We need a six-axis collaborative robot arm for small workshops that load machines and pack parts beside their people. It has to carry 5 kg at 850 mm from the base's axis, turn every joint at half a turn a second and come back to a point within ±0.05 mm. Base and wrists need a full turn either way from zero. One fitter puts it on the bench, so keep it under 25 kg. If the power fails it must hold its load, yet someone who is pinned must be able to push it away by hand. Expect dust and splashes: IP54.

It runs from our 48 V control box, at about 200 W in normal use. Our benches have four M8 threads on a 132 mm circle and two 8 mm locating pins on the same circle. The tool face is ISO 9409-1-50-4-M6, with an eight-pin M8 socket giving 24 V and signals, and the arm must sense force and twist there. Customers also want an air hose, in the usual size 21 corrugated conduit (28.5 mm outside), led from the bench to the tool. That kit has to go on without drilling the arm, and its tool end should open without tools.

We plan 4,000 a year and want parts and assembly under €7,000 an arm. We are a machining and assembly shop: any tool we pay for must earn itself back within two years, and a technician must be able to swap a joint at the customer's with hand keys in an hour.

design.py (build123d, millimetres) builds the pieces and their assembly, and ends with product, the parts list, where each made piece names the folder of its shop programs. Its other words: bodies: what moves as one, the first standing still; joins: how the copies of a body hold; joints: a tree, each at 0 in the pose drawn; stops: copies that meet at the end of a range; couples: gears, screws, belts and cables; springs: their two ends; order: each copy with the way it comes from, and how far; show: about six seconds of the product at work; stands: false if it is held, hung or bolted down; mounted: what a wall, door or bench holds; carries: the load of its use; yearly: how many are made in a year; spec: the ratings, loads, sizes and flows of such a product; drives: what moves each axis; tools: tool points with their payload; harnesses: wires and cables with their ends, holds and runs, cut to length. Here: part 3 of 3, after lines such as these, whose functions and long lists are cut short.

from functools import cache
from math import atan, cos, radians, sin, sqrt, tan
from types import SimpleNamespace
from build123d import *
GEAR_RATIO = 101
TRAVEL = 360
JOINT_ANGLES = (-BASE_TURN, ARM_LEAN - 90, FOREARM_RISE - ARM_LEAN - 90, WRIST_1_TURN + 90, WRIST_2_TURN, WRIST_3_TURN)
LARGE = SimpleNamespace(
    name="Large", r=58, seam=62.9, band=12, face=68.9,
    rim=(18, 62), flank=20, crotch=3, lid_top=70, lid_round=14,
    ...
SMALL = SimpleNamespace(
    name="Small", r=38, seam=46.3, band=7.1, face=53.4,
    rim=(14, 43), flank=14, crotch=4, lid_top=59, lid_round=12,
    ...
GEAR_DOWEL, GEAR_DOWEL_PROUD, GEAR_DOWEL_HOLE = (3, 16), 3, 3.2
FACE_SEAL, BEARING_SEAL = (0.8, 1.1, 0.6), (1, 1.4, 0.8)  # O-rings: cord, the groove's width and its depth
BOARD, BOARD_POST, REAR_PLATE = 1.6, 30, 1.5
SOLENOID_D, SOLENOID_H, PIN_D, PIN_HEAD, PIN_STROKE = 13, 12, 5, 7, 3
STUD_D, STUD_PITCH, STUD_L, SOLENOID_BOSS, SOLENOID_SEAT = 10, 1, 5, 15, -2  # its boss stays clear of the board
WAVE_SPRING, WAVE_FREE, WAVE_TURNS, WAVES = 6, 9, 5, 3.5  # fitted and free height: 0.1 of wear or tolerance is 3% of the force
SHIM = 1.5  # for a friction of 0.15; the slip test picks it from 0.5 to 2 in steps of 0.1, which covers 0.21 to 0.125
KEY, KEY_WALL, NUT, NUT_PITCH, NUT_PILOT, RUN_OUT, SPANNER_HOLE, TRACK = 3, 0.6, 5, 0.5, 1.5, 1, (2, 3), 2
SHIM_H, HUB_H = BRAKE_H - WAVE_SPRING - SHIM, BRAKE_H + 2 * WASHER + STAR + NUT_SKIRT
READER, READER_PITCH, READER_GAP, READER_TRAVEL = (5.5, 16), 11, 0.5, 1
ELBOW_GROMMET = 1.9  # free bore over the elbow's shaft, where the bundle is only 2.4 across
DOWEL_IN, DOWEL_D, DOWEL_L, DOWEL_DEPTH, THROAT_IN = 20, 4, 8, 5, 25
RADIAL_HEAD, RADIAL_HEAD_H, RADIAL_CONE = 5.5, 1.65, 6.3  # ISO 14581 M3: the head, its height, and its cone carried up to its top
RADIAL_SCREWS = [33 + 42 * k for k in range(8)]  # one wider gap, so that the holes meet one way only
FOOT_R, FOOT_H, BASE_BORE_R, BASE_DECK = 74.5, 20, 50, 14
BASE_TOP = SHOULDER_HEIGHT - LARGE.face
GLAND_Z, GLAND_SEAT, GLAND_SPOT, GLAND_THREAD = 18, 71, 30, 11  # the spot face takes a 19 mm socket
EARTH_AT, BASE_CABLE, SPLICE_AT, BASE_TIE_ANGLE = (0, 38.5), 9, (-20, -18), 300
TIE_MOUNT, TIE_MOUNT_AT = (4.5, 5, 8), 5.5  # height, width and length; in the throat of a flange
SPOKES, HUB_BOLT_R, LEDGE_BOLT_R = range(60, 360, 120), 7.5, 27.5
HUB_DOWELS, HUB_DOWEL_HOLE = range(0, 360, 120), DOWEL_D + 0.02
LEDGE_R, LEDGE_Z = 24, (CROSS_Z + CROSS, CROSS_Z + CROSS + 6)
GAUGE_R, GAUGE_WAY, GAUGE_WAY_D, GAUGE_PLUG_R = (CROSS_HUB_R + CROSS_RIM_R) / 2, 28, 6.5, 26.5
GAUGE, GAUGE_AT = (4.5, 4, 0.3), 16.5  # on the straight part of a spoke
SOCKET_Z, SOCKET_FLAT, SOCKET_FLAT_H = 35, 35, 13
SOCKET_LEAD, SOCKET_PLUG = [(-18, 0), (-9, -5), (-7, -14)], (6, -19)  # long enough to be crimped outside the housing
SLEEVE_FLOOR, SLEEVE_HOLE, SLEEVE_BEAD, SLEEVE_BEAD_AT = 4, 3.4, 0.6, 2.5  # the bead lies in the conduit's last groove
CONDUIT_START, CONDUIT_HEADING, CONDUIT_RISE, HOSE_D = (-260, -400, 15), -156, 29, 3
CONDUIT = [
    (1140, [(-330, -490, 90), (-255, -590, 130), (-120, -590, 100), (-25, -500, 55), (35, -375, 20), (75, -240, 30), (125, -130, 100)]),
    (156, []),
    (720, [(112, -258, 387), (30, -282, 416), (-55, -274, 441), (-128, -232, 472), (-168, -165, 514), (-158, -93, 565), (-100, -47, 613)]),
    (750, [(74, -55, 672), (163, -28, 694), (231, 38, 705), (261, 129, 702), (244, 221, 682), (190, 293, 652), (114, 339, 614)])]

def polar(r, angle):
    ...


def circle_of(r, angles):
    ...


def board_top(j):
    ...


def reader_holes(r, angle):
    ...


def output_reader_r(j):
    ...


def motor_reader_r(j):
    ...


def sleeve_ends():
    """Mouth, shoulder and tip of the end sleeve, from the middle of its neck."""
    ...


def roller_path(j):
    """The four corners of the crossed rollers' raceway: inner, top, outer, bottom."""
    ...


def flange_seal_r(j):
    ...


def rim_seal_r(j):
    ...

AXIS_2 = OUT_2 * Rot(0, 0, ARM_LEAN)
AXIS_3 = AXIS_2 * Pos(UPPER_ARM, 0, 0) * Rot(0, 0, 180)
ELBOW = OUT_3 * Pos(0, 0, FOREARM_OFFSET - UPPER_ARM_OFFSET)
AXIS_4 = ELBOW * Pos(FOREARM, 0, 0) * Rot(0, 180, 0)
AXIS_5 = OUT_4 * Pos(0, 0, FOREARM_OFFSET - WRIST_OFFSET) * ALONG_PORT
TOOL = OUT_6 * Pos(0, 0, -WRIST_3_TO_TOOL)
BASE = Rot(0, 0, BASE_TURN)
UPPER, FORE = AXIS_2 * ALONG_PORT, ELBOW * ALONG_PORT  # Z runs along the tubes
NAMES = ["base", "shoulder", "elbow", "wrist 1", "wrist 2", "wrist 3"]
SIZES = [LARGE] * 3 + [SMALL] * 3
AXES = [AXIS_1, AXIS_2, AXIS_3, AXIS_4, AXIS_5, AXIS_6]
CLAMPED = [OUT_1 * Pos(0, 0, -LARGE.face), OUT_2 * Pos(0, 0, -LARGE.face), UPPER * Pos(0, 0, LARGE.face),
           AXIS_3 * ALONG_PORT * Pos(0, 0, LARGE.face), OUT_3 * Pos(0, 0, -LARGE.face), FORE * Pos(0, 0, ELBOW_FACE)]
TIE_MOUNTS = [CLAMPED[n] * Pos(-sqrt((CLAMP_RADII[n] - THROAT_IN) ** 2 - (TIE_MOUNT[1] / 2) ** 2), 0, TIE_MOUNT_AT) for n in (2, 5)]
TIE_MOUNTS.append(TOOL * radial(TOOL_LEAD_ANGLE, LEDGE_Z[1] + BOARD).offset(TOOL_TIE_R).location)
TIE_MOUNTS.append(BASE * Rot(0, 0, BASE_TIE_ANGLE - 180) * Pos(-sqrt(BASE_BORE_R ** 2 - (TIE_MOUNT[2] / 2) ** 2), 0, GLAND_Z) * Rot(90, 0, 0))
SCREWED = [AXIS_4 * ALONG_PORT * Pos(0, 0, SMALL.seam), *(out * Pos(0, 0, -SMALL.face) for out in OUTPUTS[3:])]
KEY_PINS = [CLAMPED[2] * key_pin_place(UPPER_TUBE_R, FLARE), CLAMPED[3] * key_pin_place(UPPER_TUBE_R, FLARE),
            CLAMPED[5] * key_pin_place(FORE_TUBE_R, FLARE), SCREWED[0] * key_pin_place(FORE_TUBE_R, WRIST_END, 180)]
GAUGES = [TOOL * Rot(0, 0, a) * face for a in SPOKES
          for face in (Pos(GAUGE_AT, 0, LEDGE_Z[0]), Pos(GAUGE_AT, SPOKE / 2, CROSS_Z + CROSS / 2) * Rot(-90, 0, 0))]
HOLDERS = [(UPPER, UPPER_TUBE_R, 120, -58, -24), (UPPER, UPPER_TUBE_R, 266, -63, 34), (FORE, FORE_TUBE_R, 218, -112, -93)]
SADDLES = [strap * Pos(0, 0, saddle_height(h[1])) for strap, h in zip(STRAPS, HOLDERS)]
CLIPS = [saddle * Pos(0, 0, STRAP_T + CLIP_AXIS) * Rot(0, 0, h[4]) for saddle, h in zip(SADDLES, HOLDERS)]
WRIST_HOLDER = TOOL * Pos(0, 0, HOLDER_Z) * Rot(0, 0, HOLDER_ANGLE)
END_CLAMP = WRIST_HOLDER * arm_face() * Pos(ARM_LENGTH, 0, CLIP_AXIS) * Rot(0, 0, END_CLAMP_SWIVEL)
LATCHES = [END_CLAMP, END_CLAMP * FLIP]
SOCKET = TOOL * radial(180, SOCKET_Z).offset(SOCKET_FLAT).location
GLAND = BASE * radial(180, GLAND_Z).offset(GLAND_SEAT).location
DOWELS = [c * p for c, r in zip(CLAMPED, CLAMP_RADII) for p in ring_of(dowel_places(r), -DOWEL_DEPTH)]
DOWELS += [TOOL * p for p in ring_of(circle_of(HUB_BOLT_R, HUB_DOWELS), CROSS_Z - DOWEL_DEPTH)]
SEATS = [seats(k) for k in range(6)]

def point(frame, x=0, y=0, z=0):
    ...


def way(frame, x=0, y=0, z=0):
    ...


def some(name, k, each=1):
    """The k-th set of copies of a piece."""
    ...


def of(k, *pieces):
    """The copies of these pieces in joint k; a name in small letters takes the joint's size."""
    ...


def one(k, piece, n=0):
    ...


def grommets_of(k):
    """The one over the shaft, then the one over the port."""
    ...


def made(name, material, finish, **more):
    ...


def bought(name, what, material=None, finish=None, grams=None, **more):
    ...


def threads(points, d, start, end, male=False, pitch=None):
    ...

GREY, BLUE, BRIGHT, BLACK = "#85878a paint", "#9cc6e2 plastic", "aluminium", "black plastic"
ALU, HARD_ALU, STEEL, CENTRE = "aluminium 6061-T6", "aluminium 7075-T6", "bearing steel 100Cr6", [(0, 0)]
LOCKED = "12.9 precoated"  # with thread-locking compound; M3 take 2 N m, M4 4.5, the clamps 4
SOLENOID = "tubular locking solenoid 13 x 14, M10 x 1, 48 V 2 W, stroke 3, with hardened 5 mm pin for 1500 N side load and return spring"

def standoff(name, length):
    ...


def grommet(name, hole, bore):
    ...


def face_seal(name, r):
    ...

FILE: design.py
def joint_pieces(j):
    size, large, nut = j.name, j is LARGE, board_top(j) + HUB_H
    gear = f"hollow hat-type strain wave reducer size {25 if large else 14}, {GEAR_RATIO}:1, with crossed roller bearing"
    motor = f"frameless brushless motor 48 V, {2 * j.stator_r} mm, {j.motor_torque} N m, " + ("3 N m peak, 0.12 N m/A" if large else "0.9 N m peak, 0.08 N m/A")
    bearing = f"ball bearing {6805 if large else 6803}-2RS C3, with two rubber lip seals"
    grams = dict(zip(("outer", "output", "spline", "rollers", "seal", "cam", "stator", "rotor", "track", "disc"),
                     (470, 440, 105, 45, 4, 150, 520, 185, 22, 8) if large else (155, 130, 38, 11, 2, 28, 135, 41, 5, 5)))
    return {
        **made(f"{size} housing", "aluminium A380", GREY),
        **made(f"{size} lid", "PP", BLUE),
        **made(f"{size} lid gasket", "foam", "black rubber"),
        **made(f"{size} wear ring", "PTFE", "white plastic", flexible=True),
        **made(f"{size} slide ring", "PTFE", "white plastic"),
        **made(f"{size} flat ring", "rubber NBR", "black rubber"),
        **made(f"{size} output flange", HARD_ALU, BRIGHT),
        **made(f"{size} end plate", ALU, BRIGHT),
        **made(f"{size} shaft", "alloy steel 42CrMo4", "steel", threads=threads(CENTRE, j.hub_seat, nut + RUN_OUT, nut + NUT, True, NUT_PITCH)),
        **made(f"{size} wire sleeve", "PA6", "white plastic"),
        **made(f"{size} brake star", "stainless steel 420", "stainless steel"),
        **made(f"{size} friction washer", "phosphor bronze", "phosphor bronze"),
        **made(f"{size} brake nut", HARD_ALU, BRIGHT, threads=threads(CENTRE, j.hub_seat, NUT_PILOT, NUT, pitch=NUT_PITCH)),
        **made(f"{size} rear plate", "aluminium 5052-H32", BRIGHT),
        **made(f"{size} drive board", "FR4", "green plastic"),
        **bought(f"{size} gear outer ring", gear, STEEL, "steel", grams["outer"], threads=threads(reader_holes(output_reader_r(j), j.lead_angle), 2, j.gear_z[0], j.gear_z[0] + 5)),
        **bought(f"{size} gear output ring", gear, STEEL, "steel", grams["output"], threads=threads(circle_of(j.flange_bolt_r, j.flange_bolts), j.screw, j.output_z, j.output_z + 2.5 * j.screw)),
        **bought(f"{size} flexspline", gear, "alloy steel 42CrMo4", "steel", grams["spline"]),
        **bought(f"{size} crossed rollers", gear, STEEL, "chrome", grams["rollers"]),
        **bought(f"{size} gear seal", gear, "rubber NBR", "black rubber", grams["seal"]),
        **bought(f"{size} wave generator", gear, STEEL, "steel", grams["cam"]),
        **bought(f"{size} stator", motor, "electrical steel M270-35A", "copper", grams["stator"]),
        **bought(f"{size} rotor", motor, "mild steel S235", "blackened steel", grams["rotor"]),
        **bought(f"{size} bearing inner ring", bearing, STEEL, "steel", 10 if large else 3.5),
        **bought(f"{size} bearing outer ring", bearing, STEEL, "steel", 12 if large else 4.5),
        **bought(f"{size} bearing seal", f"ORING {j.bearing[2]}x{BEARING_SEAL[0]}"),
        **face_seal(f"{size} rim seal", rim_seal_r(j)),
        **face_seal(f"{size} flange seal", flange_seal_r(j)),
        **bought(f"{size} output encoder ring", f"absolute magnetic encoder ring, bore {2 * j.ring_r:g}", "stainless steel 430", "blackened steel", grams["track"]),
        **bought(f"{size} motor encoder ring", f"magnetic encoder ring, bore {2 * (j.encoder_r - TRACK)}", "stainless steel 430", "blackened steel", grams["disc"]),
        **bought(f"{size} wave spring", f"crest-to-crest wave spring of {WAVE_TURNS} turns, 17-7 PH, bore {j.brake_seat}, free height {WAVE_FREE}, {j.wave_force} N at {WAVE_SPRING}",
                 "stainless spring steel 301", "stainless steel", 9.6 if large else 2.4, flexible=True),
        **bought(f"{size} brake shim", f"shim ring DIN 988 {j.brake_seat}x{2 * j.washer_r}x{SHIM}, thickness picked at the slip test", "spring steel", "steel", 5 if large else 2.4),
        **bought(f"{size} bore circlip", f"constant-section retaining ring without lugs, for the DIN 472 groove of a {j.bearing[2]} mm bore", "spring steel", "blackened steel", 4.2 if large else 1.6, flexible=True),
        **bought(f"{size} shaft circlip", f"constant-section retaining ring without lugs, for the DIN 471 groove of a {j.bearing[0]} mm shaft", "spring steel", "blackened steel", 1.7 if large else 0.7, flexible=True),
        **bought(f"{size} preload washer", f"wave spring washer for a {j.bearing[2]} mm bearing, free height 2", "spring steel", "blackened steel", 0.8 if large else 0.4, flexible=True),
        **grommet(f"{size} grommet", *j.grommet),
        **standoff(f"{size} lid standoff", j.lid_post),
        **bought(f"{size} gear screw", f"ISO4762 M{j.screw}x{j.gear_screw} {LOCKED}"),
        **bought(f"{size} flange screw", f"ISO4762 M{j.screw}x{j.flange_screw} {LOCKED}"),
        **bought(f"{size} lid screw", f"ISO4762 M3x{j.lid_screw} with a sealing ring under its head", finish="stainless steel"),
    }


PIECES = {
    **made("Base", ALU, BRIGHT),
    **made("Base cover", "aluminium 5052-H32", BRIGHT),
    **made("Base gasket", "foam", "black rubber"),
    **joint_pieces(LARGE),
    **joint_pieces(SMALL),
    **made("Thermal pad", "silicone", "light grey plastic"),
    **made("Wrist 2 housing", "aluminium A380", GREY),
    **made("Elbow piece", "aluminium A356", GREY),
    **made("Upper arm flange", ALU, BRIGHT),
    **made("Upper arm tube", ALU, BRIGHT),
    **made("Forearm flange", ALU, BRIGHT),
    **made("Forearm tube", ALU, BRIGHT),
    **made("Forearm wrist end", ALU, BRIGHT),
    **made("Large clamp half", HARD_ALU, BRIGHT),
    **made("Forearm clamp half", HARD_ALU, BRIGHT),
    **made("Forearm wear ring", "PTFE", "white plastic", flexible=True),
    **made("Forearm flat ring", "rubber NBR", "black rubber"),
    **made("Sensor housing", ALU, BRIGHT),
    **made("Sensor cross", HARD_ALU, BRIGHT),
    **made("Tool flange", HARD_ALU, BRIGHT),
    **made("Tool board", "FR4", "green plastic"),
    **made("Holder saddle", "PA6", BLACK),
    **made("Conduit clip", "PA6", BLACK),
    **made("Conduit clip cap", "PA6", BLACK),
    **made("Wrist holder", "aluminium 5052-H32", "black paint"),
    **made("End clamp", "PA6", BLACK),
    **made("End clamp cap", "PA6", BLACK),
    **made("Spring latch", "stainless spring steel 301", "stainless steel", flexible=True),
    **made("End sleeve", "TPE", "dark grey plastic"),
    **bought("Long strap", "non-slip hook-and-loop strap 20 x 400 with buckle", "fabric", "black rubber", 14),
    **bought("Short strap", "non-slip hook-and-loop strap 20 x 350 with buckle", "fabric", "black rubber", 12),
    **bought("Output encoder reader", "absolute encoder read head, 20 bit, 3.3 V, with lead", "PBT-GF30", BLACK, 2),
    **bought("Motor encoder reader", "motor encoder read head, 3.3 V, with lead", ALU, "dark grey paint", 3, threads=threads(reader_holes(0, 0), 2, 0, -6.5)),
    **bought("Brake solenoid", SOLENOID, "mild steel S235", "zinc steel", 13, threads=threads(CENTRE, STUD_D, SOLENOID_SEAT, SOLENOID_SEAT - STUD_L, True, STUD_PITCH)),
    **bought("Brake pin", SOLENOID, "hardened shaft steel", "steel", 3.3),
    **bought("Brake pin spring", SOLENOID, "stainless spring steel 301", "stainless steel", 0.1),
    **standoff("Board standoff", BOARD_POST),
    **bought("Strain gauge", "shear strain gauge, full bridge 1 kOhm, with leads", "PET", "#c8892c plastic", 0.01),
    **bought("Tool socket", "M8 panel socket, 8 pins, with sealing ring and leads", "brass C360", "chrome", 6, threads=threads(CENTRE, 8, 0, -5, True, 0.5) + threads(CENTRE, 8, 2, 8, True, 1)),
    **bought("Socket cap", "M8 dust cap", "PA6", "light grey plastic", 0.5, threads=threads(CENTRE, 8, 2, 8.6, False, 1)),
    **bought("Tool seal", "ORING 61x1.5"),
    **bought("Cable gland", "GLAND M16 EMC, nickel-plated brass, with a contact spring all round the cable's screen", "brass C360", "chrome"),
    **grommet("Elbow grommet", LARGE.grommet[0], ELBOW_GROMMET),
    **bought("Tie mount", "miniature saddle for a 2.5 mm cable tie, for bonding", "PA6", "white plastic", 0.2),
    **bought("Dowel", f"ISO2338 {DOWEL_D}x{DOWEL_L}"),
    **bought("Key pin", f"ISO2338 {DOWEL_D}x{DOWEL_L}"),
    **bought("Gear dowel", f"ISO2338 {GEAR_DOWEL[0]}x{GEAR_DOWEL[1]}"),
    **bought("Wrist screw", "countersunk Torx screw ISO 14581 M3x8, precoated", "bolt steel 23MnB4", "zinc steel", 0.5, threads=threads(CENTRE, 3, -RADIAL_HEAD_H, -8, True)),
    **bought("Clamp screw", f"ISO4762 M5x20 {LOCKED}"),
    **bought("Reader screw", f"ISO4762 M2x6 {LOCKED}"),
    **bought("Cover screw", "ISO7380 M3x8 precoated"),
    **bought("Earth screw", "ISO4762 M4x10 serrated under its head"),
    **bought("Cross screw", f"ISO4762 M3x10 {LOCKED}"),
    **bought("Hub screw", f"ISO4762 M4x10 {LOCKED}"),
    **bought("Tool board screw", "ISO7380 M3x6 precoated"),
    **bought("Holder screw", f"ISO4762 M3x14 {LOCKED}"),
    **bought("Clip bush", "spacer sleeve 5x4.1x4.1", "brass C360", "brass"),
    **bought("End clamp bush", "spacer sleeve 5x4.1x2.6", "brass C360", "brass"),
    **bought("End clamp screw", "ISO7380 M4x8 precoated"),
    **bought("Swivel screw", "TAPPING 3.5x13"),
    **bought("Clip screw", "TAPPING 2.9x9.5", finish="blackened steel"),
}

# ---------------------------------------------------------------- bodies, joins and joints
LINKS = ["foot", "shoulder link", "upper arm", "forearm", "wrist 1 link", "wrist 2 link", "flange"]
HOUSING_ON = [LINKS[n] for n in (1, 2, 2, 3, 4, 5)]
OUTPUT_ON = [LINKS[n] for n in (0, 1, 3, 4, 5, 6)]
HOUSINGS = ["Large housing-1", "Large housing-2", "Large housing-3", "Small housing-1", "Wrist 2 housing-1", "Small housing-2"]
TUBE_ENDS = ["Upper arm flange-1", "Upper arm flange-2", "Forearm flange-1", "Forearm wrist end-1"]
STRAP_COPIES = ["Long strap-1", "Long strap-2", "Short strap-1"]
STRAPPED_TO = ["Upper arm tube-1", "Upper arm tube-1", "Forearm tube-1"]
END_CLAMP_HALVES, LATCH_COPIES = ["End clamp-1", "End clamp cap-1"], some("Spring latch", 0, len(LATCHES))
CLAMP_HALVES = [some("Large clamp half", n, 2) for n in range(5)] + [some("Forearm clamp half", 0, 2)]
CLAMP_RINGS = [[f"{size} {ring} ring-{n}" for ring in ("wear", "flat")] for size, n in [*(("Large", n) for n in range(1, 6)), ("Forearm", 1)]]
TOOL_DOWELS = some("Dowel", 0, len(DOWELS))[-len(HUB_DOWELS):]
SCREW_RINGS = [some("Small wear ring", n) + some("Small flat ring", n) for n in range(4)]


def clamp_set(n):
    return CLAMP_HALVES[n] + some("Clamp screw", n, 2) + some("Dowel", n, 2) + CLAMP_RINGS[n]


def screw_set(n):
    return some("Wrist screw", n, len(RADIAL_SCREWS)) + SCREW_RINGS[n]


def holder_set(n):
    return [STRAP_COPIES[n], *(f"{p}-{n + 1}" for p in ("Holder saddle", "Conduit clip", "Conduit clip cap", "Clip bush", "Swivel screw")), *some("Clip screw", n, 2)]


bodies = {
    "foot": ["Base-1", "Base cover-1", "Base gasket-1", "Cable gland-1", "Earth screw-1", "Tie mount-4", *some("Cover screw", 0, 4), *clamp_set(0)],
    "shoulder link": clamp_set(1),
    "upper arm": ["Upper arm tube-1", "Tie mount-1", *some("Upper arm flange", 0, 2), *some("Key pin", 0, 2), *clamp_set(2), *clamp_set(3), *holder_set(0), *holder_set(1)],
    "forearm": ["Elbow piece-1", "Forearm flange-1", "Forearm tube-1", "Forearm wrist end-1", "Tie mount-2", *some("Key pin", 1, 2),
                *clamp_set(4), *clamp_set(5), *screw_set(0), *holder_set(2)],
    "wrist 1 link": screw_set(1),
    "wrist 2 link": screw_set(2),
    "flange": ["Sensor housing-1", "Sensor cross-1", "Tool flange-1", "Tool seal-1", "Tool board-1", "Tool socket-1", "Socket cap-1", "End sleeve-1", "Tie mount-3",
               *some("Strain gauge", 0, len(GAUGES)), *some("Cross screw", 0, 6), *some("Hub screw", 0, 3), *TOOL_DOWELS, *some("Tool board screw", 0, 3), *screw_set(3),
               "Wrist holder-1", "Holder screw-1", "End clamp bush-1", "End clamp screw-1", *END_CLAMP_HALVES, *LATCH_COPIES],
}
joins = [["Upper arm flange-1", "Upper arm tube-1", "glue"], ["Upper arm flange-2", "Upper arm tube-1", "glue"],
         ["Forearm flange-1", "Forearm tube-1", "glue"], ["Forearm wrist end-1", "Forearm tube-1", "glue"],
         ["Tie mount-1", "Upper arm flange-1", "glue"], ["Tie mount-2", "Forearm flange-1", "glue"], ["Tie mount-3", "Tool board-1", "glue"], ["Tie mount-4", "Base-1", "glue"],
         *([f"Key pin-{n}", end, "press"] for n, end in enumerate(TUBE_ENDS, 1)),
         ["Wrist holder-1", "Sensor housing-1", "clamp"], *([latch, half, "snap"] for latch in LATCH_COPIES for half in END_CLAMP_HALVES),
         *([dowel, "Tool flange-1", "press"] for dowel in TOOL_DOWELS),
         *([gauge, "Sensor cross-1", "glue"] for gauge in some("Strain gauge", 0, len(GAUGES)))]
for n, holder in enumerate(["Base-1", *HOUSINGS[:3], "Elbow piece-1", "Elbow piece-1"]):
    joins += [[dowel, holder, "press"] for dowel in some("Dowel", n, 2)]
    mate = [one(0, "output flange"), one(1, "output flange"), "Upper arm flange-1", "Upper arm flange-2", one(2, "output flange"), "Forearm flange-1"][n]
    joins += [[half, flange, "clamp"] for half in CLAMP_HALVES[n] for flange in (holder, mate)]
for n, strap in enumerate(STRAP_COPIES):  # drawn tight through its buckle and closed by hook and loop
    joins += [[strap, STRAPPED_TO[n], "tie"], [strap, f"Holder saddle-{n + 1}", "tie"]]

joints, inner_joints, couples, drives, springs, stops = [], [], [], [], [], []

for k, (name, j, axis) in enumerate(zip(NAMES, SIZES, AXES)):
    rotor = of(k, "shaft", "wave generator", "rotor", "bearing inner ring", "shaft circlip", "brake shim", "wave spring", "friction washer", "brake nut", "motor encoder ring")
    output = of(k, "gear output ring", "output flange", "output encoder ring", "wire sleeve", "preload washer", "flange screw", "flange seal", "bearing seal") + [one(k, "bearing outer ring")]
    bodies[f"{name} rotor"], bodies[f"{name} star"], bodies[f"{name} pin"] = rotor, of(k, "brake star"), of(k, "Brake pin")
    bodies[OUTPUT_ON[k]] += output
    bodies[HOUSING_ON[k]] += [HOUSINGS[k]] + [c for c in of(k, *SEATS[k]) if c not in rotor + output + of(k, "brake star", "Brake pin")]
    shaft, up, solenoid = one(k, "shaft"), way(axis, z=1), SEATS[k]["Brake solenoid"][0]
    joins += [[one(k, "stator"), HOUSINGS[k], "glue"], [one(k, "rotor"), shaft, "glue"], [one(k, "wave generator"), shaft, "press"],
              [*of(k, "output encoder ring", "gear output ring"), "glue"], [*of(k, "wire sleeve", "output flange"), "glue"],
              *([ring, shaft, "press"] for ring in of(k, "bearing inner ring")),
              [one(k, "bearing outer ring", 1), one(k, "end plate"), "press"],  # with retaining compound; the front bearing floats on its preload washer
              [*of(k, "bore circlip", "end plate"), "snap"], [one(k, "shaft circlip"), shaft, "snap"],
              [*of(k, "Gear dowel", "gear outer ring"), "press"],
              [*of(k, "motor encoder ring", "brake nut"), "glue"], *([pad, HOUSINGS[k], "glue"] for pad in of(k, "Thermal pad"))]
    # The controller keeps the links from meeting, which leaves the elbow about 160 degrees each way from straight
    joints.append({"name": name, "type": "hinge", "on": LINKS[k], "moves": LINKS[k + 1], "at": point(axis, z=roller_path(j)[0][1]), "axis": up,
                   "range": [end - JOINT_ANGLES[k] for end in (-TRAVEL, TRAVEL)]})
    inner_joints += [  # drawn with power on; without it the pin rises between the star's arms, and the star slips on the shaft
        {"name": f"{name} motor", "type": "hinge", "on": HOUSING_ON[k], "moves": f"{name} rotor", "at": point(axis, z=j.rear_z), "axis": up},
        {"name": f"{name} clutch", "type": "hinge", "on": f"{name} rotor", "moves": f"{name} star", "at": point(SEATS[k][f"{j.name} brake star"][0]), "axis": up,
         "holds_by": [one(k, "friction washer"), one(k, "brake star")]},
        {"name": f"{name} brake", "type": "slide", "on": HOUSING_ON[k], "moves": f"{name} pin", "at": point(solenoid, z=SOLENOID_H), "axis": up, "range": [0, PIN_STROKE]}]
    stops += [{"joint": f"{name} brake", "at": end, "between": of(k, "Brake pin", "Brake solenoid")} for end in (0, PIN_STROKE)]
    springs.append({"copy": one(k, "Brake pin spring"), "from": [HOUSING_ON[k], point(solenoid, z=SOLENOID_H)], "to": [f"{name} pin", point(solenoid, z=SOLENOID_H + 3)]})
    housing_turns = HOUSING_ON[k] == LINKS[k + 1]
    couples.append({"follows": f"{name} motor", "drive": name, "ratio": -GEAR_RATIO if housing_turns else GEAR_RATIO, "unit": True,
                    "between": of(k, "wave generator", "flexspline" if housing_turns else "gear output ring")})
    rated = min(int(j.motor_torque * GEAR_RATIO - j.friction), j.gear_torque)
    drives.append({"joint": name, "by": of(k, "stator", "rotor"), "rated": rated, "peak": j.peak, "speed": 180, "brake": True})


# ---------------------------------------------------------------- order of assembly
def put(copies, side=None, travel=40):
    copies = [copies] if isinstance(copies, str) else copies
    return {"put": copies, "from": side, "travel": travel} if side else {"put": copies}


def module_steps(k):
    """One joint, built on the bench."""
    up, down, name = way(AXES[k], z=1), way(AXES[k], z=-1), NAMES[k]
    front, rear = zip(of(k, "bearing inner ring"), of(k, "bearing outer ring"))
    reader_screws = of(k, "Reader screw")
    # the plate takes its bearing warm; once it has cooled, both are pressed onto the shaft by the inner ring
    plate = [put(of(k, "end plate")), put(list(rear), down), put(of(k, "bore circlip"), down)]
    gear = [put(of(k, "gear outer ring", "gear output ring", "crossed rollers", "gear seal", "flexspline", "wave generator")),
            put(of(k, "output encoder ring"), down), put(of(k, "Output encoder reader"), down), put(reader_screws[:2], down),
            put(of(k, "Gear dowel"), up), put(of(k, "rim seal"), up), put(of(k, "flange seal"), down),
            put(of(k, "shaft"), up, 60), put(list(front), down), put(f"@{name} plate", up, 90), put(of(k, "shaft circlip"), up, 80), put(of(k, "rotor"), up, 80)]
    flange = [put(of(k, "output flange")), put(of(k, "preload washer"), up), put(of(k, "bearing seal"), up), put(of(k, "wire sleeve"), up)]
    under_plate = [[11 * v for v in way(AXES[k], *polar(1, SIZES[k].reader_angle))], [40 * v for v in up]]
    module = [put(HOUSINGS[k]), put(of(k, "stator"), down, 90), put(f"@{name} gear", down, 130), put(of(k, "gear screw"), down, 60),
              put(f"@{name} flange", down, 130), put(of(k, "flange screw"), down), put(of(k, "slide ring"), down),
              put(of(k, "Brake solenoid", "Brake pin", "Brake pin spring"), up, 70), *(put(copy, up, 70) for copy in of(k, "Thermal pad", "drive board")),
              put(of(k, "brake shim"), up), put(of(k, "wave spring"), up), put(one(k, "friction washer"), up), put(of(k, "brake star"), up), put(one(k, "friction washer", 1), up),
              put(of(k, "brake nut"), up), put(of(k, "motor encoder ring"), up),  # the nut is locked with compound once the shim gives the slip torque
              put(of(k, "Board standoff"), up, 70), put(of(k, "rear plate"), up), put(of(k, "lid standoff"), up),
              {"put": of(k, "Motor encoder reader"), "path": under_plate}, put(reader_screws[2:], up)]  # the head is pushed against a shim on its ring
    return [{"group": f"{name} {group}", "steps": steps} for group, steps in (("plate", plate), ("gear", gear), ("flange", flange), ("joint", module))]


def dowel_step(n):
    return put(some("Dowel", n, 2), way(CLAMPED[n], z=1), 15)


def ring_steps(rings):
    # the closed rubber ring waits on the housing and is stretched over the seam, not opened
    return [{"put": rings[:1], "in_place": "wound"}, {"put": rings[1:], "in_place": "opened"}]


def clamp_steps(n):
    sides = [way(CLAMPED[n], y=1), way(CLAMPED[n], y=-1)]
    return [put(copy, side, 70) for copies in (CLAMP_HALVES[n], some("Clamp screw", n, 2)) for copy, side in zip(copies, sides)] + ring_steps(CLAMP_RINGS[n])


def screw_steps(n):
    return [put(screw, way(SCREWED[n], *polar(1, a)), 12) for screw, a in zip(screw_set(n), RADIAL_SCREWS)] + ring_steps(SCREW_RINGS[n])


def lid_steps(k):
    return [put(copies, way(AXES[k], z=1), 70) for copies in (grommets_of(k), of(k, "lid gasket"), of(k, "lid"), of(k, "lid screw"))]


def holder_steps(n):
    (strap, saddle, clip, _, bush, screw, *_), out = holder_set(n), way(SADDLES[n], z=1)
    return [put(saddle, out), {"put": [strap], "in_place": "wound"}, put(clip, out), put(bush, out), put(screw, out)]


TO_WRIST, TO_TOOL = way(TOOL, z=1), way(TOOL, z=-1)
order = [
    *(group for k in range(6) for group in module_steps(k)),
    *({"group": f"tube end {n}", "steps": [put(end), put(f"Key pin-{n}", way(pin, z=1), 15)]} for n, (end, pin) in enumerate(zip(TUBE_ENDS, KEY_PINS), 1)),
    {"group": "upper tube", "steps": [put("Upper arm tube-1"), put("@tube end 1", way(UPPER, z=-1)), put("@tube end 2", way(UPPER, z=1)),
                                      put("Tie mount-1", way(UPPER, z=-1))]},
    {"group": "fore tube", "steps": [put("Forearm tube-1"), put("@tube end 3", way(FORE, z=-1)), put("@tube end 4", way(FORE, z=1)),
                                     put("Tie mount-2", way(FORE, z=-1))]},
    {"group": "cross", "steps": [put("Sensor cross-1"), put(some("Strain gauge", 0, len(GAUGES)), TO_WRIST)]},
    {"group": "tool face", "steps": [put("Tool flange-1"), put("Tool seal-1", TO_WRIST), put(TOOL_DOWELS, TO_WRIST)]},
    {"group": "sensor", "steps": [
        put("Sensor housing-1"), put("@cross", TO_TOOL), put(some("Cross screw", 0, 6), TO_TOOL), put("@tool face", TO_TOOL),
        put(some("Hub screw", 0, 3), TO_WRIST, 50), put("Tool board-1", TO_WRIST), put(some("Tool board screw", 0, 3), TO_WRIST), put("Tie mount-3", TO_WRIST),
        put("Tool socket-1", way(SOCKET, z=1)), put("Socket cap-1", way(SOCKET, z=1))]},
    put("Base-1"), put("Cable gland-1", way(GLAND, z=1)), put("Earth screw-1", [0, 0, -1], 90), put("Tie mount-4", [0, 0, -1]),
    dowel_step(0), put("@base joint", [0, 0, 1]), *clamp_steps(0),
    put("Base gasket-1", [0, 0, -1]), put("Base cover-1", [0, 0, -1]), put(some("Cover screw", 0, 4), [0, 0, -1]),
    dowel_step(1), put("@shoulder joint", way(AXIS_2, z=1)), *clamp_steps(1),
    dowel_step(2), put("@upper tube", way(UPPER, z=1)), *clamp_steps(2),
    put("@elbow joint", way(UPPER, z=1)), *clamp_steps(3),
    {"group": "bend", "steps": [put("Elbow piece-1"), dowel_step(4), dowel_step(5)]},
    put("@bend", way(AXIS_3, z=-1)), *clamp_steps(4),
    put("@fore tube", way(FORE, z=1)), *clamp_steps(5),
    put("@wrist 1 joint", way(FORE, z=1)), *screw_steps(0),
    put("@wrist 2 joint", way(AXIS_4, z=-1)), *screw_steps(1),
    put("@wrist 3 joint", way(AXIS_5, z=-1)), *screw_steps(2),
    put("@sensor", TO_TOOL), *screw_steps(3),
    *(step for k in range(6) for step in lid_steps(k)),
    *(step for n in range(len(HOLDERS)) for step in holder_steps(n)),
    {"group": "wrist holder", "steps": [
        put("Wrist holder-1"), *(put(copies, way(END_CLAMP, z=1)) for copies in ("End clamp-1", "End clamp bush-1", "End clamp screw-1"))]},
    put("@wrist holder", TO_TOOL), put("Holder screw-1", way(WRIST_HOLDER, x=1), 20),
    put("End sleeve-1", way(END_CLAMP, z=1)), put("End clamp cap-1", way(END_CLAMP, z=1)),
    *(put(copy, way(latch, y=1), 10) for copy, latch in zip(LATCH_COPIES, LATCHES)),
    *(put(copies, way(guide, z=1)) for n, guide in enumerate(CLIPS) for copies in (some("Conduit clip cap", n), some("Clip screw", n, 2))),
]
next(step for step in order if step.get("group") == "elbow joint")["steps"].append(dowel_step(3))


# ---------------------------------------------------------------- wiring
# Rails: +48V comes from the control box through the base cable (5 A mean, 12 A peak) and is chained from board to
# board, as is the RS-485 bus. Step-down converters make +12V (gates, 0.1 A) and +3V3 (two processors, bus and both
# encoders, 0.2 A of 2) on each drive board, and +24V (tool socket, 0.6 A, fused) and +3V3 (0.1 A of 1) on the tool board.
# Protection, each no larger than the wires and plugs behind it:
#   control box, slow 10 A      base cable                                 AWG14, spliced in the base
#                               base and upper arm                         2 x AWG20 a pole (1.06 mm2), XT30
#                               through the shoulder                       2 x AWG22 a pole (0.68 mm2), XT30
#   elbow J9, slow 5 A fuse     elbow to wrist 1                           AWG22, Micro-Fit
#   wrist J1, slow 3 A fuses    wrist 1 to 2, wrist 2 to 3                 AWG24 and AWG26, Nano-Fit to Micro-Fit
#   wrist 3 J9, 0.75 A fuse     wrist 3 to tool                            AWG28, PicoBlade
#   J6, 0.25 A fuses            brake solenoids                            AWG28, JST PH
# From the splices to the tool all wires are fine-stranded robot wire with a thin PTFE wall: a full turn on the stretch
# along an axis stays within the twist that they bear. The bus is a twisted pair all the way, laid up with the supply
# wires in a long lay. The base cable's screen ends in the gland, whose thread is left bare in the earthed base.
# Stop, category 1: the button makes the drives brake on their path; then the control box cuts +48V and the pins rise.
# The box's brake resistor stays on the arm's side of the cut, and a suppressor on each board holds the rail under 70 V.
# Under 40 V, more than a motor generates, each board's converter shuts off: gates and solenoid go dead without firmware.
# A second processor in each joint watches encoders, currents and brake, and cuts gates and solenoid by switches of its own.
# Each joint stores its turn count as the rail falls; without power it may be pushed 160 degrees at most.
# In each joint: motor on the bridge at J5, brake solenoid on its switches at J6, motor encoder at J7, output encoder
# at J8; J1, J2 and J9 take the wires that come through the shaft, J3 and J4 those that come through the side port.
SHAFT_SIDE, PORT_SIDE = 0, 1
SHAFT_PLUGS = {"elbow": {"power": "J9", "bus": "J2"}, "wrist 3": {"power": "J9"}}  # where the wires get thinner
TRUNK_NETS = [("GND", "power", 1, "black"), ("+48V", "power", 2, "red"), ("BUS_A", "bus", 1, "white"), ("BUS_B", "bus", 2, "blue")]
ENCODER_COLOURS = ["red", "black", "yellow", "green"]


def near(k, r, angle, z):
    return point(AXES[k], *polar(r, angle), z)


def socket(k, ref, **more):
    return {"board": one(k, "drive board"), "ref": ref, **more}


def over(k, ref, height):
    j = SIZES[k]
    return near(k, j.plug_r, j.plugs[ref], board_top(j) + height)


def twisted(*via):
    return {"via": list(via), "cover": "twisted"}


def trunk_end(tag, k, side, after):
    """The plugs on one side of a joint, the grommet that grips their wires, and the runs between."""
    j, grommet = SIZES[k], grommets_of(k)[side]
    refs = {"power": "J3", "bus": "J4"} if side else SHAFT_PLUGS.get(NAMES[k], {"power": "J1", "bus": "J2"})
    plate, x = board_top(j) + BOARD_POST, side * j.grommet_x
    runs = []
    for (plug, ref), tail in zip(refs.items(), j.tails[side]):
        length = j.outlet_tail if ref == "J9" else tail
        crown = (Vector(polar(j.plug_r, j.plugs[ref])) + Vector(x, 0)) / 2
        via = [f"{tag} {plug}", length, over(k, ref, BOARD_POST), point(AXES[k], crown.X, crown.Y, plate + 13), f"{tag} grommet"]
        runs.append(twisted(*via))
    return SimpleNamespace(
        ends={f"{tag} {plug}": socket(k, ref, keyed="by marker sleeves; a swap does no harm", after=after) for plug, ref in refs.items()}, runs=runs,
        holds={f"{tag} grommet": {"by": grommet, "after": grommet, "at": point(AXES[k], x, 0, plate + REAR_PLATE / 2), "along": way(AXES[k], z=1)}})


def trunk_way(k, side):
    """From a joint's grommet out through its shaft or its port."""
    j = SIZES[k]
    if side == SHAFT_SIDE:
        return [point(AXES[k], z=z) for z in (0, -j.face)]
    return [point(AXES[k], x, 0, z) for x, z in ((j.grommet_x + 1, j.board_z + 8), (j.r - 6, 7), (j.face, 0))]


def trunk_wires(start, end, gauge, amps, fused=None, cores=1):
    """Where a thick wire would not bear the twist, finer cores share each pole; they are stranded together and tinned as one for its solder cup."""
    nets = [row for row in TRUNK_NETS for _ in range(cores if row[1] == "power" else 1)]
    return [[f"{fused}>+48V" if fused and net == "+48V" else net, start(n, plug, pin), end(n, plug, pin),
             f"AWG{gauge if plug == 'power' else 28} PTFE flex {colour}", amps / cores if plug == "power" else 0.05]
            for n, (net, plug, pin, colour) in enumerate(nets, 1)]


def pins_at(tag):
    return lambda _, plug, pin: f"{tag} {plug}.{pin}"


def cable_tie(n):
    mount, bundle_r = TIE_MOUNTS[n - 1], (2, 1.4, 1.2, 2)[n - 1]
    return {"tie": f"Tie mount-{n}", "at": point(mount, TIE_MOUNT[0] + bundle_r), "along": way(mount, z=1)}


def link_harness(k, sides, gauge, amps, lengths, tube=None, bend=(), **more):
    """Supply and bus from joint k to the next; in a tube they are first tied to the mount in the throat of its flange."""
    mated = f"@{NAMES[k + 1]} joint"
    a, b = trunk_end("out", k, sides[0], mated), trunk_end("in", k + 1, sides[1], mated)
    leaving, arriving, holds = trunk_way(k, sides[0]), trunk_way(k + 1, sides[1])[::-1], a.holds | b.holds
    run = twisted("out grommet", lengths[0], *leaving, *arriving[1:], "in grommet")
    if SIZES[k] is SMALL:  # a wrist's sleeve passes the two crimped contacts, which then click into their housing
        a.ends["out power"]["fitted_in_place"] = True
    if tube:
        holds["tie"] = cable_tie(tube)
        run = twisted("out grommet", lengths[0], *leaving[:2], *bend, "tie", lengths[1], *arriving, "in grommet")
    return {"name": f"{NAMES[k]} to {NAMES[k + 1]}", "after": f"Tie mount-{tube}" if tube else mated, "ends": a.ends | b.ends, "holds": holds,
            "runs": [*a.runs, run, *b.runs], "wires": trunk_wires(pins_at("out"), pins_at("in"), gauge, amps, **more)}


def base_harness():
    """The cable's cores are spliced to the base joint's wires under adhesive sleeves, and a tie keeps the twist off the splices."""
    # the cable is 6 m long and ends in a plug at the control box; only its first stretch is drawn
    b, strip, ceiling = trunk_end("in", 0, SHAFT_SIDE, "@base joint"), point(GLAND, z=BASE_BORE_R - GLAND_SEAT - 1), BASE_TOP - BASE_DECK
    splice = {(plug, pin): f"splice.{n}" for n, (_, plug, pin, _) in enumerate(TRUNK_NETS, 1)}
    cores = [[net, f"strip.{n}", splice[plug, pin], *((f"AWG14 {colour}", 9) if plug == "power" else (f"AWG26 {colour}", 0.05))]
             for n, (net, plug, pin, colour) in enumerate(TRUNK_NETS, 1)]
    cores.append(["PE", f"strip.{len(cores) + 1}", "earth.1", "AWG14 green-yellow"])
    coil = [point(BASE, *p) for p in ((32, -20, 21), (20, -6, 30), (4, -1, 48), (0, 0, ceiling))]
    return {"name": "Base cable", "after": "@base joint",
            "ends": {"control box": {"by": "open", "at": point(GLAND, z=70), "out": way(GLAND, z=-1)},
                     "strip": {"by": "strip", "at": strip, "along": way(GLAND, z=-1)},
                     "splice": {"by": "splice", "at": point(BASE, *SPLICE_AT, GLAND_Z), "along": way(BASE, 1, -1.4)},
                     "earth": {"on": "Earth screw-1", "by": "ring M4", "at": point(BASE, *EARTH_AT, ceiling), "out": way(BASE, -1, -0.7), "row": [0, 0, -1],
                               "fitted_in_place": True}, **b.ends},
            "holds": {"gland": {"by": "Cable gland-1", "at": point(GLAND, z=15), "along": way(GLAND, z=1)}, "tie": cable_tie(4), **b.holds},
            "runs": [["control box", 55, "gland", 37, "strip"], ["strip", 92, point(BASE, -30, 8, 40), "earth"], twisted("strip", 37, "splice"),
                     twisted("splice", 55, "tie", 230, *coil, *trunk_way(0, SHAFT_SIDE)[::-1], "in grommet"), *b.runs],
            "cables": [{"kind": "3x2.1 + 2x0.13 twisted pair, screened robot cable", "d": BASE_CABLE, "from": "control box", "to": "strip",
                        "cores": [[net, str(n), str(n), " ".join(wire.split()[::-1]), *amps] for n, (net, _, _, wire, *amps) in enumerate(cores, 1)]}],
            "wires": cores + trunk_wires(lambda _, *pin: splice[pin], pins_at("in"), 20, 9, cores=2)}


def tool_harness():
    """Four fine-stranded wires twist between the grommet and a tie on the tool board, which keeps the twist off the plug."""
    a, mount = trunk_end("out", 5, SHAFT_SIDE, "@sensor"), TIE_MOUNTS[2]
    return {"name": "wrist 3 to tool", "after": "Tie mount-3", "ends": {**a.ends, "tool": {"board": "Tool board-1", "ref": "J1", "out": way(mount, z=-1)}},
            "holds": {**a.holds, "tie": cable_tie(3)},
            "runs": [*a.runs, twisted("out grommet", 112, *trunk_way(5, SHAFT_SIDE), "tie", 14, "tool")],
            "wires": trunk_wires(lambda n, *_: f"out power.{n}", lambda n, *_: f"tool.{n}", 28, 0.4, "OUTLET")}


def unit_leads(k):
    """The leads of motor, brake and both encoders."""
    j, axis = SIZES[k], AXES[k]
    top, up, large = board_top(j), way(axis, z=1), j is LARGE

    def encoder(prefix):
        return [(net, f"AWG30 PTFE {colour}", 0.05) for net, colour in zip(("+3V3", "GND", f"{prefix}_CLK", f"{prefix}_DATA"), ENCODER_COLOURS)]

    def crown(r, angle, ref, height):
        return near(k, (r + j.plug_r) / 2, (angle + j.plugs[ref]) / 2, top + height)

    phases = [(net, f"AWG{16 if large else 22} silicone {colour}", j.motor_amps) for net, colour in zip("UVW", ("red", "white", "black"))]
    units = [
        ("motor", "stator", near(k, j.lead_r, j.lead_angle, j.stack[1] + j.end_turn), up, "J5", phases,
         [near(k, j.lead_r + (1.5 if large else 4.5), j.lead_angle, top + 10), crown(j.lead_r + 7, j.lead_angle, "J5", 32 if large else 27)]),
        ("brake", "Brake solenoid", near(k, j.solenoid_r + SOLENOID_D / 2, j.solenoid_angle, top + 10), way(axis, *polar(1, j.solenoid_angle)), "J6",
         [("BRAKE_FEED", "AWG28 silicone red", 0.05), ("BRAKE", "AWG28 silicone black", 0.05)], [crown(j.plug_r, j.solenoid_angle, "J6", 18)]),
        ("motor encoder", "Motor encoder reader", near(k, motor_reader_r(j) + READER[0] / 2, j.reader_angle, top + BOARD_POST - 4), way(axis, *polar(1, j.reader_angle)), "J7",
         encoder("M"), [over(k, "J7", 20)]),
        ("output encoder", "Output encoder reader", near(k, j.gear_bolt_r, j.lead_angle, j.gear_z[0]), up, "J8", encoder("O"),
         [near(k, j.gear_bolt_r, j.lead_angle, z) for z in (j.plate_z[1] + j.deck, top + 4)] + [crown(j.gear_bolt_r - 4, j.lead_angle, "J8", 16)])]
    laid = {"J7": one(k, "Motor encoder reader"), "J8": f"@{NAMES[k]} plate"}  # laid in the gear's open notch; its plug goes through the deck ahead of the gear
    return [{"name": f"{NAMES[k]} {name}", "after": laid.get(ref, one(k, "drive board")),
             "ends": {"unit": {"on": one(k, unit), "by": "lead", "at": at, "out": out},
                      "plug": socket(k, ref, **{"J5": {"fitted_in_place": True}, "J8": {"after": one(k, "drive board")}}.get(ref, {}))},
             "runs": [{"via": ["unit", length, *via, "plug"], **{"J5": {"dressed": True}, "J8": {"cover": "sleeve"}}.get(ref, {})}],
             "wires": [[net, f"unit.{n}", f"plug.{n}", *rest] for n, (net, *rest) in enumerate(wires, 1)]}
            for (name, unit, at, out, ref, wires, via), length in zip(units, j.leads)]


def sensor_leads():
    """The tool socket's eight leads in the colours of DIN 47100, and those of the strain gauges."""
    signals = zip(("AI_2", "AI_3", "DI_1", "DI_0", "TOOL_FEED", "DO_1", "DO_0", "GND"), ("white", "brown", "green", "yellow", "grey", "pink", "blue", "red"))
    leads = [{"name": "Tool socket", "after": "Tool socket-1",
              "ends": {"socket": {"on": "Tool socket-1", "by": "lead", "at": point(SOCKET, z=-5), "out": way(SOCKET, z=-1), "row": way(SOCKET, y=1), "pitch": 0.8},
                       "plug": {"board": "Tool board-1", "ref": "J2", "out": way(SOCKET, z=1), "fitted_in_place": True}},
              "runs": [["socket", 45, *(point(TOOL, x, y, SOCKET_Z) for x, y in SOCKET_LEAD), "plug"]],
              "wires": [[net, f"socket.{n}", f"plug.{n}", f"AWG28 PTFE {colour}", 0.6 if n > 4 else 0.01] for n, (net, colour) in enumerate(signals, 1)]}]
    for n, angle in enumerate(SPOKES):
        (top, flank), copies = GAUGES[2 * n:2 * n + 2], some("Strain gauge", n, 2)
        hole = TOOL * Rot(0, 0, angle + GAUGE_WAY) * Pos(0, 0, LEDGE_Z[1])
        leads.append({"name": f"Gauge {n + 1}", "after": "Tool board-1",
                      "ends": {"top": {"on": copies[0], "by": "lead", "at": point(top, 0, GAUGE[1] / 2, 0.6), "out": way(top, y=1), "row": way(top, x=1), "pitch": 1},
                               "flank": {"on": copies[1], "by": "lead", "at": point(flank, z=GAUGE[2]), "out": way(flank, z=1), "row": way(flank, x=1), "pitch": 1},
                               "plug": {"board": "Tool board-1", "ref": f"J{n + 3}", "fitted_in_place": True}},
                      "runs": [[face, length, point(hole, GAUGE_R, y, 1), point(hole, (GAUGE_R + GAUGE_PLUG_R) / 2, y, 12), "plug"]
                               for face, length, y in (("top", 32, -1), ("flank", 36, 1))],
                      "wires": [[net, f"{face}.{pin}", f"plug.{first + pin}", f"AWG32 PTFE {colour}", 0.01] for face, first, bridge in (("top", 0, f"T{n}"), ("flank", 4, f"F{n}"))
                                for pin, (net, colour) in enumerate(zip(("+3V3", f"{bridge}_A", f"{bridge}_B", "GND"), ("red", "white", "green", "black")), 1)]})
    return leads


def conduit():
    """Corrugated conduit, size Pg 21, with the air hose for a gripper. Only the end clamp grips it."""
    holds = {f"clip {n}": {"by": f"Conduit clip-{n}", "at": point(clip), "along": way(clip, x=1)} for n, clip in enumerate(CLIPS, 1)}
    holds["end clamp"] = {"by": "End sleeve-1", "at": point(END_CLAMP), "along": way(END_CLAMP, x=1)}
    via = [step for (length, points), hold in zip(CONDUIT, holds) for step in (length, *map(list, points), hold)]
    floor, stub = sleeve_ends()[2] - SLEEVE_FLOOR, SLEEVE_FLOOR + 2
    return {"name": "Conduit", "after": "End sleeve-1", "holds": {**holds, "sleeve floor": {"at": point(END_CLAMP, x=floor), "along": way(END_CLAMP, x=1)}},
            "ends": {"bench": {"by": "open", "at": list(CONDUIT_START), "out": way(Rot(0, 0, CONDUIT_HEADING) * Rot(0, -CONDUIT_RISE, 0), x=1)},
                     "tool": {"by": "open", "body": "flange", "at": point(END_CLAMP, x=floor + stub), "out": way(END_CLAMP, x=-1)}},
            "runs": [{"via": ["bench", *via, floor, "sleeve floor"], "cover": "conduit 21"}, ["sleeve floor", stub, "tool"]],
            "cables": [{"kind": "PU hose 3x2 black", "d": HOSE_D, "from": "bench", "to": "tool"}]}


harnesses = [
    base_harness(),
    link_harness(0, (PORT_SIDE, SHAFT_SIDE), 22, 9, (194,), cores=2),
    link_harness(1, (PORT_SIDE, PORT_SIDE), 20, 9, (100, 360), 1, cores=2),
    link_harness(2, (SHAFT_SIDE, PORT_SIDE), 22, 4, (255, 335), 2, [point(ELBOW, 15, 0, 5)], fused="OUTLET"),
    link_harness(3, (SHAFT_SIDE, PORT_SIDE), 24, 2, (175,), fused="FUSED"),
    link_harness(4, (SHAFT_SIDE, PORT_SIDE), 26, 1.5, (145,), fused="FUSED"),
    tool_harness(),
    *(lead for k in range(6) for lead in unit_leads(k)),
    *sensor_leads(),
    conduit(),
]


product = {
    "name": "Six-axis collaborative robot arm, 5 kg, with conduit kit",
    "yearly": 4000,
    "pieces": PIECES,
    "bodies": bodies,
    "joins": joins,
    "joints": joints + inner_joints,
    "stops": stops,
    "couples": couples,
    "springs": springs,
    "drives": drives,
    "tools": [{"on": "Tool flange-1", "at": point(TOOL), "payload_kg": 5}],
    "harnesses": harnesses,
    "order": order,
    "show": [
        {"move": {"base": -10, "shoulder": -18, "elbow": -17, "wrist 1": -20, "wrist 2": 32, "wrist 3": 5}, "seconds": 1.4},
        {"move": {"shoulder": -8, "elbow": -2, "wrist 1": 5}, "seconds": 0.8},
        {"move": {"base": -65, "wrist 3": 45}, "seconds": 1.4},
        {"move": {"shoulder": -18, "elbow": -17, "wrist 1": -20}, "seconds": 0.8},
        {"move": {name: 0 for name in NAMES}, "seconds": 1.6}],
    "stands": False,
    "mounted": ["Base-1"],  # by the user's four M8 bolts
    "carries": [{"on": ["Tool flange-1"], "newtons": 50}],
    "spec": {"grams": 20600, "volts": 48, "watts": 200, "ip": 54, "mates": [["Tool flange-1", "PCD 50"], ["Base-1", "PCD 132"]],
             "loads": [{"joint": name, "newton_metres": j.peak} for name, j in zip(NAMES, SIZES)]},
}
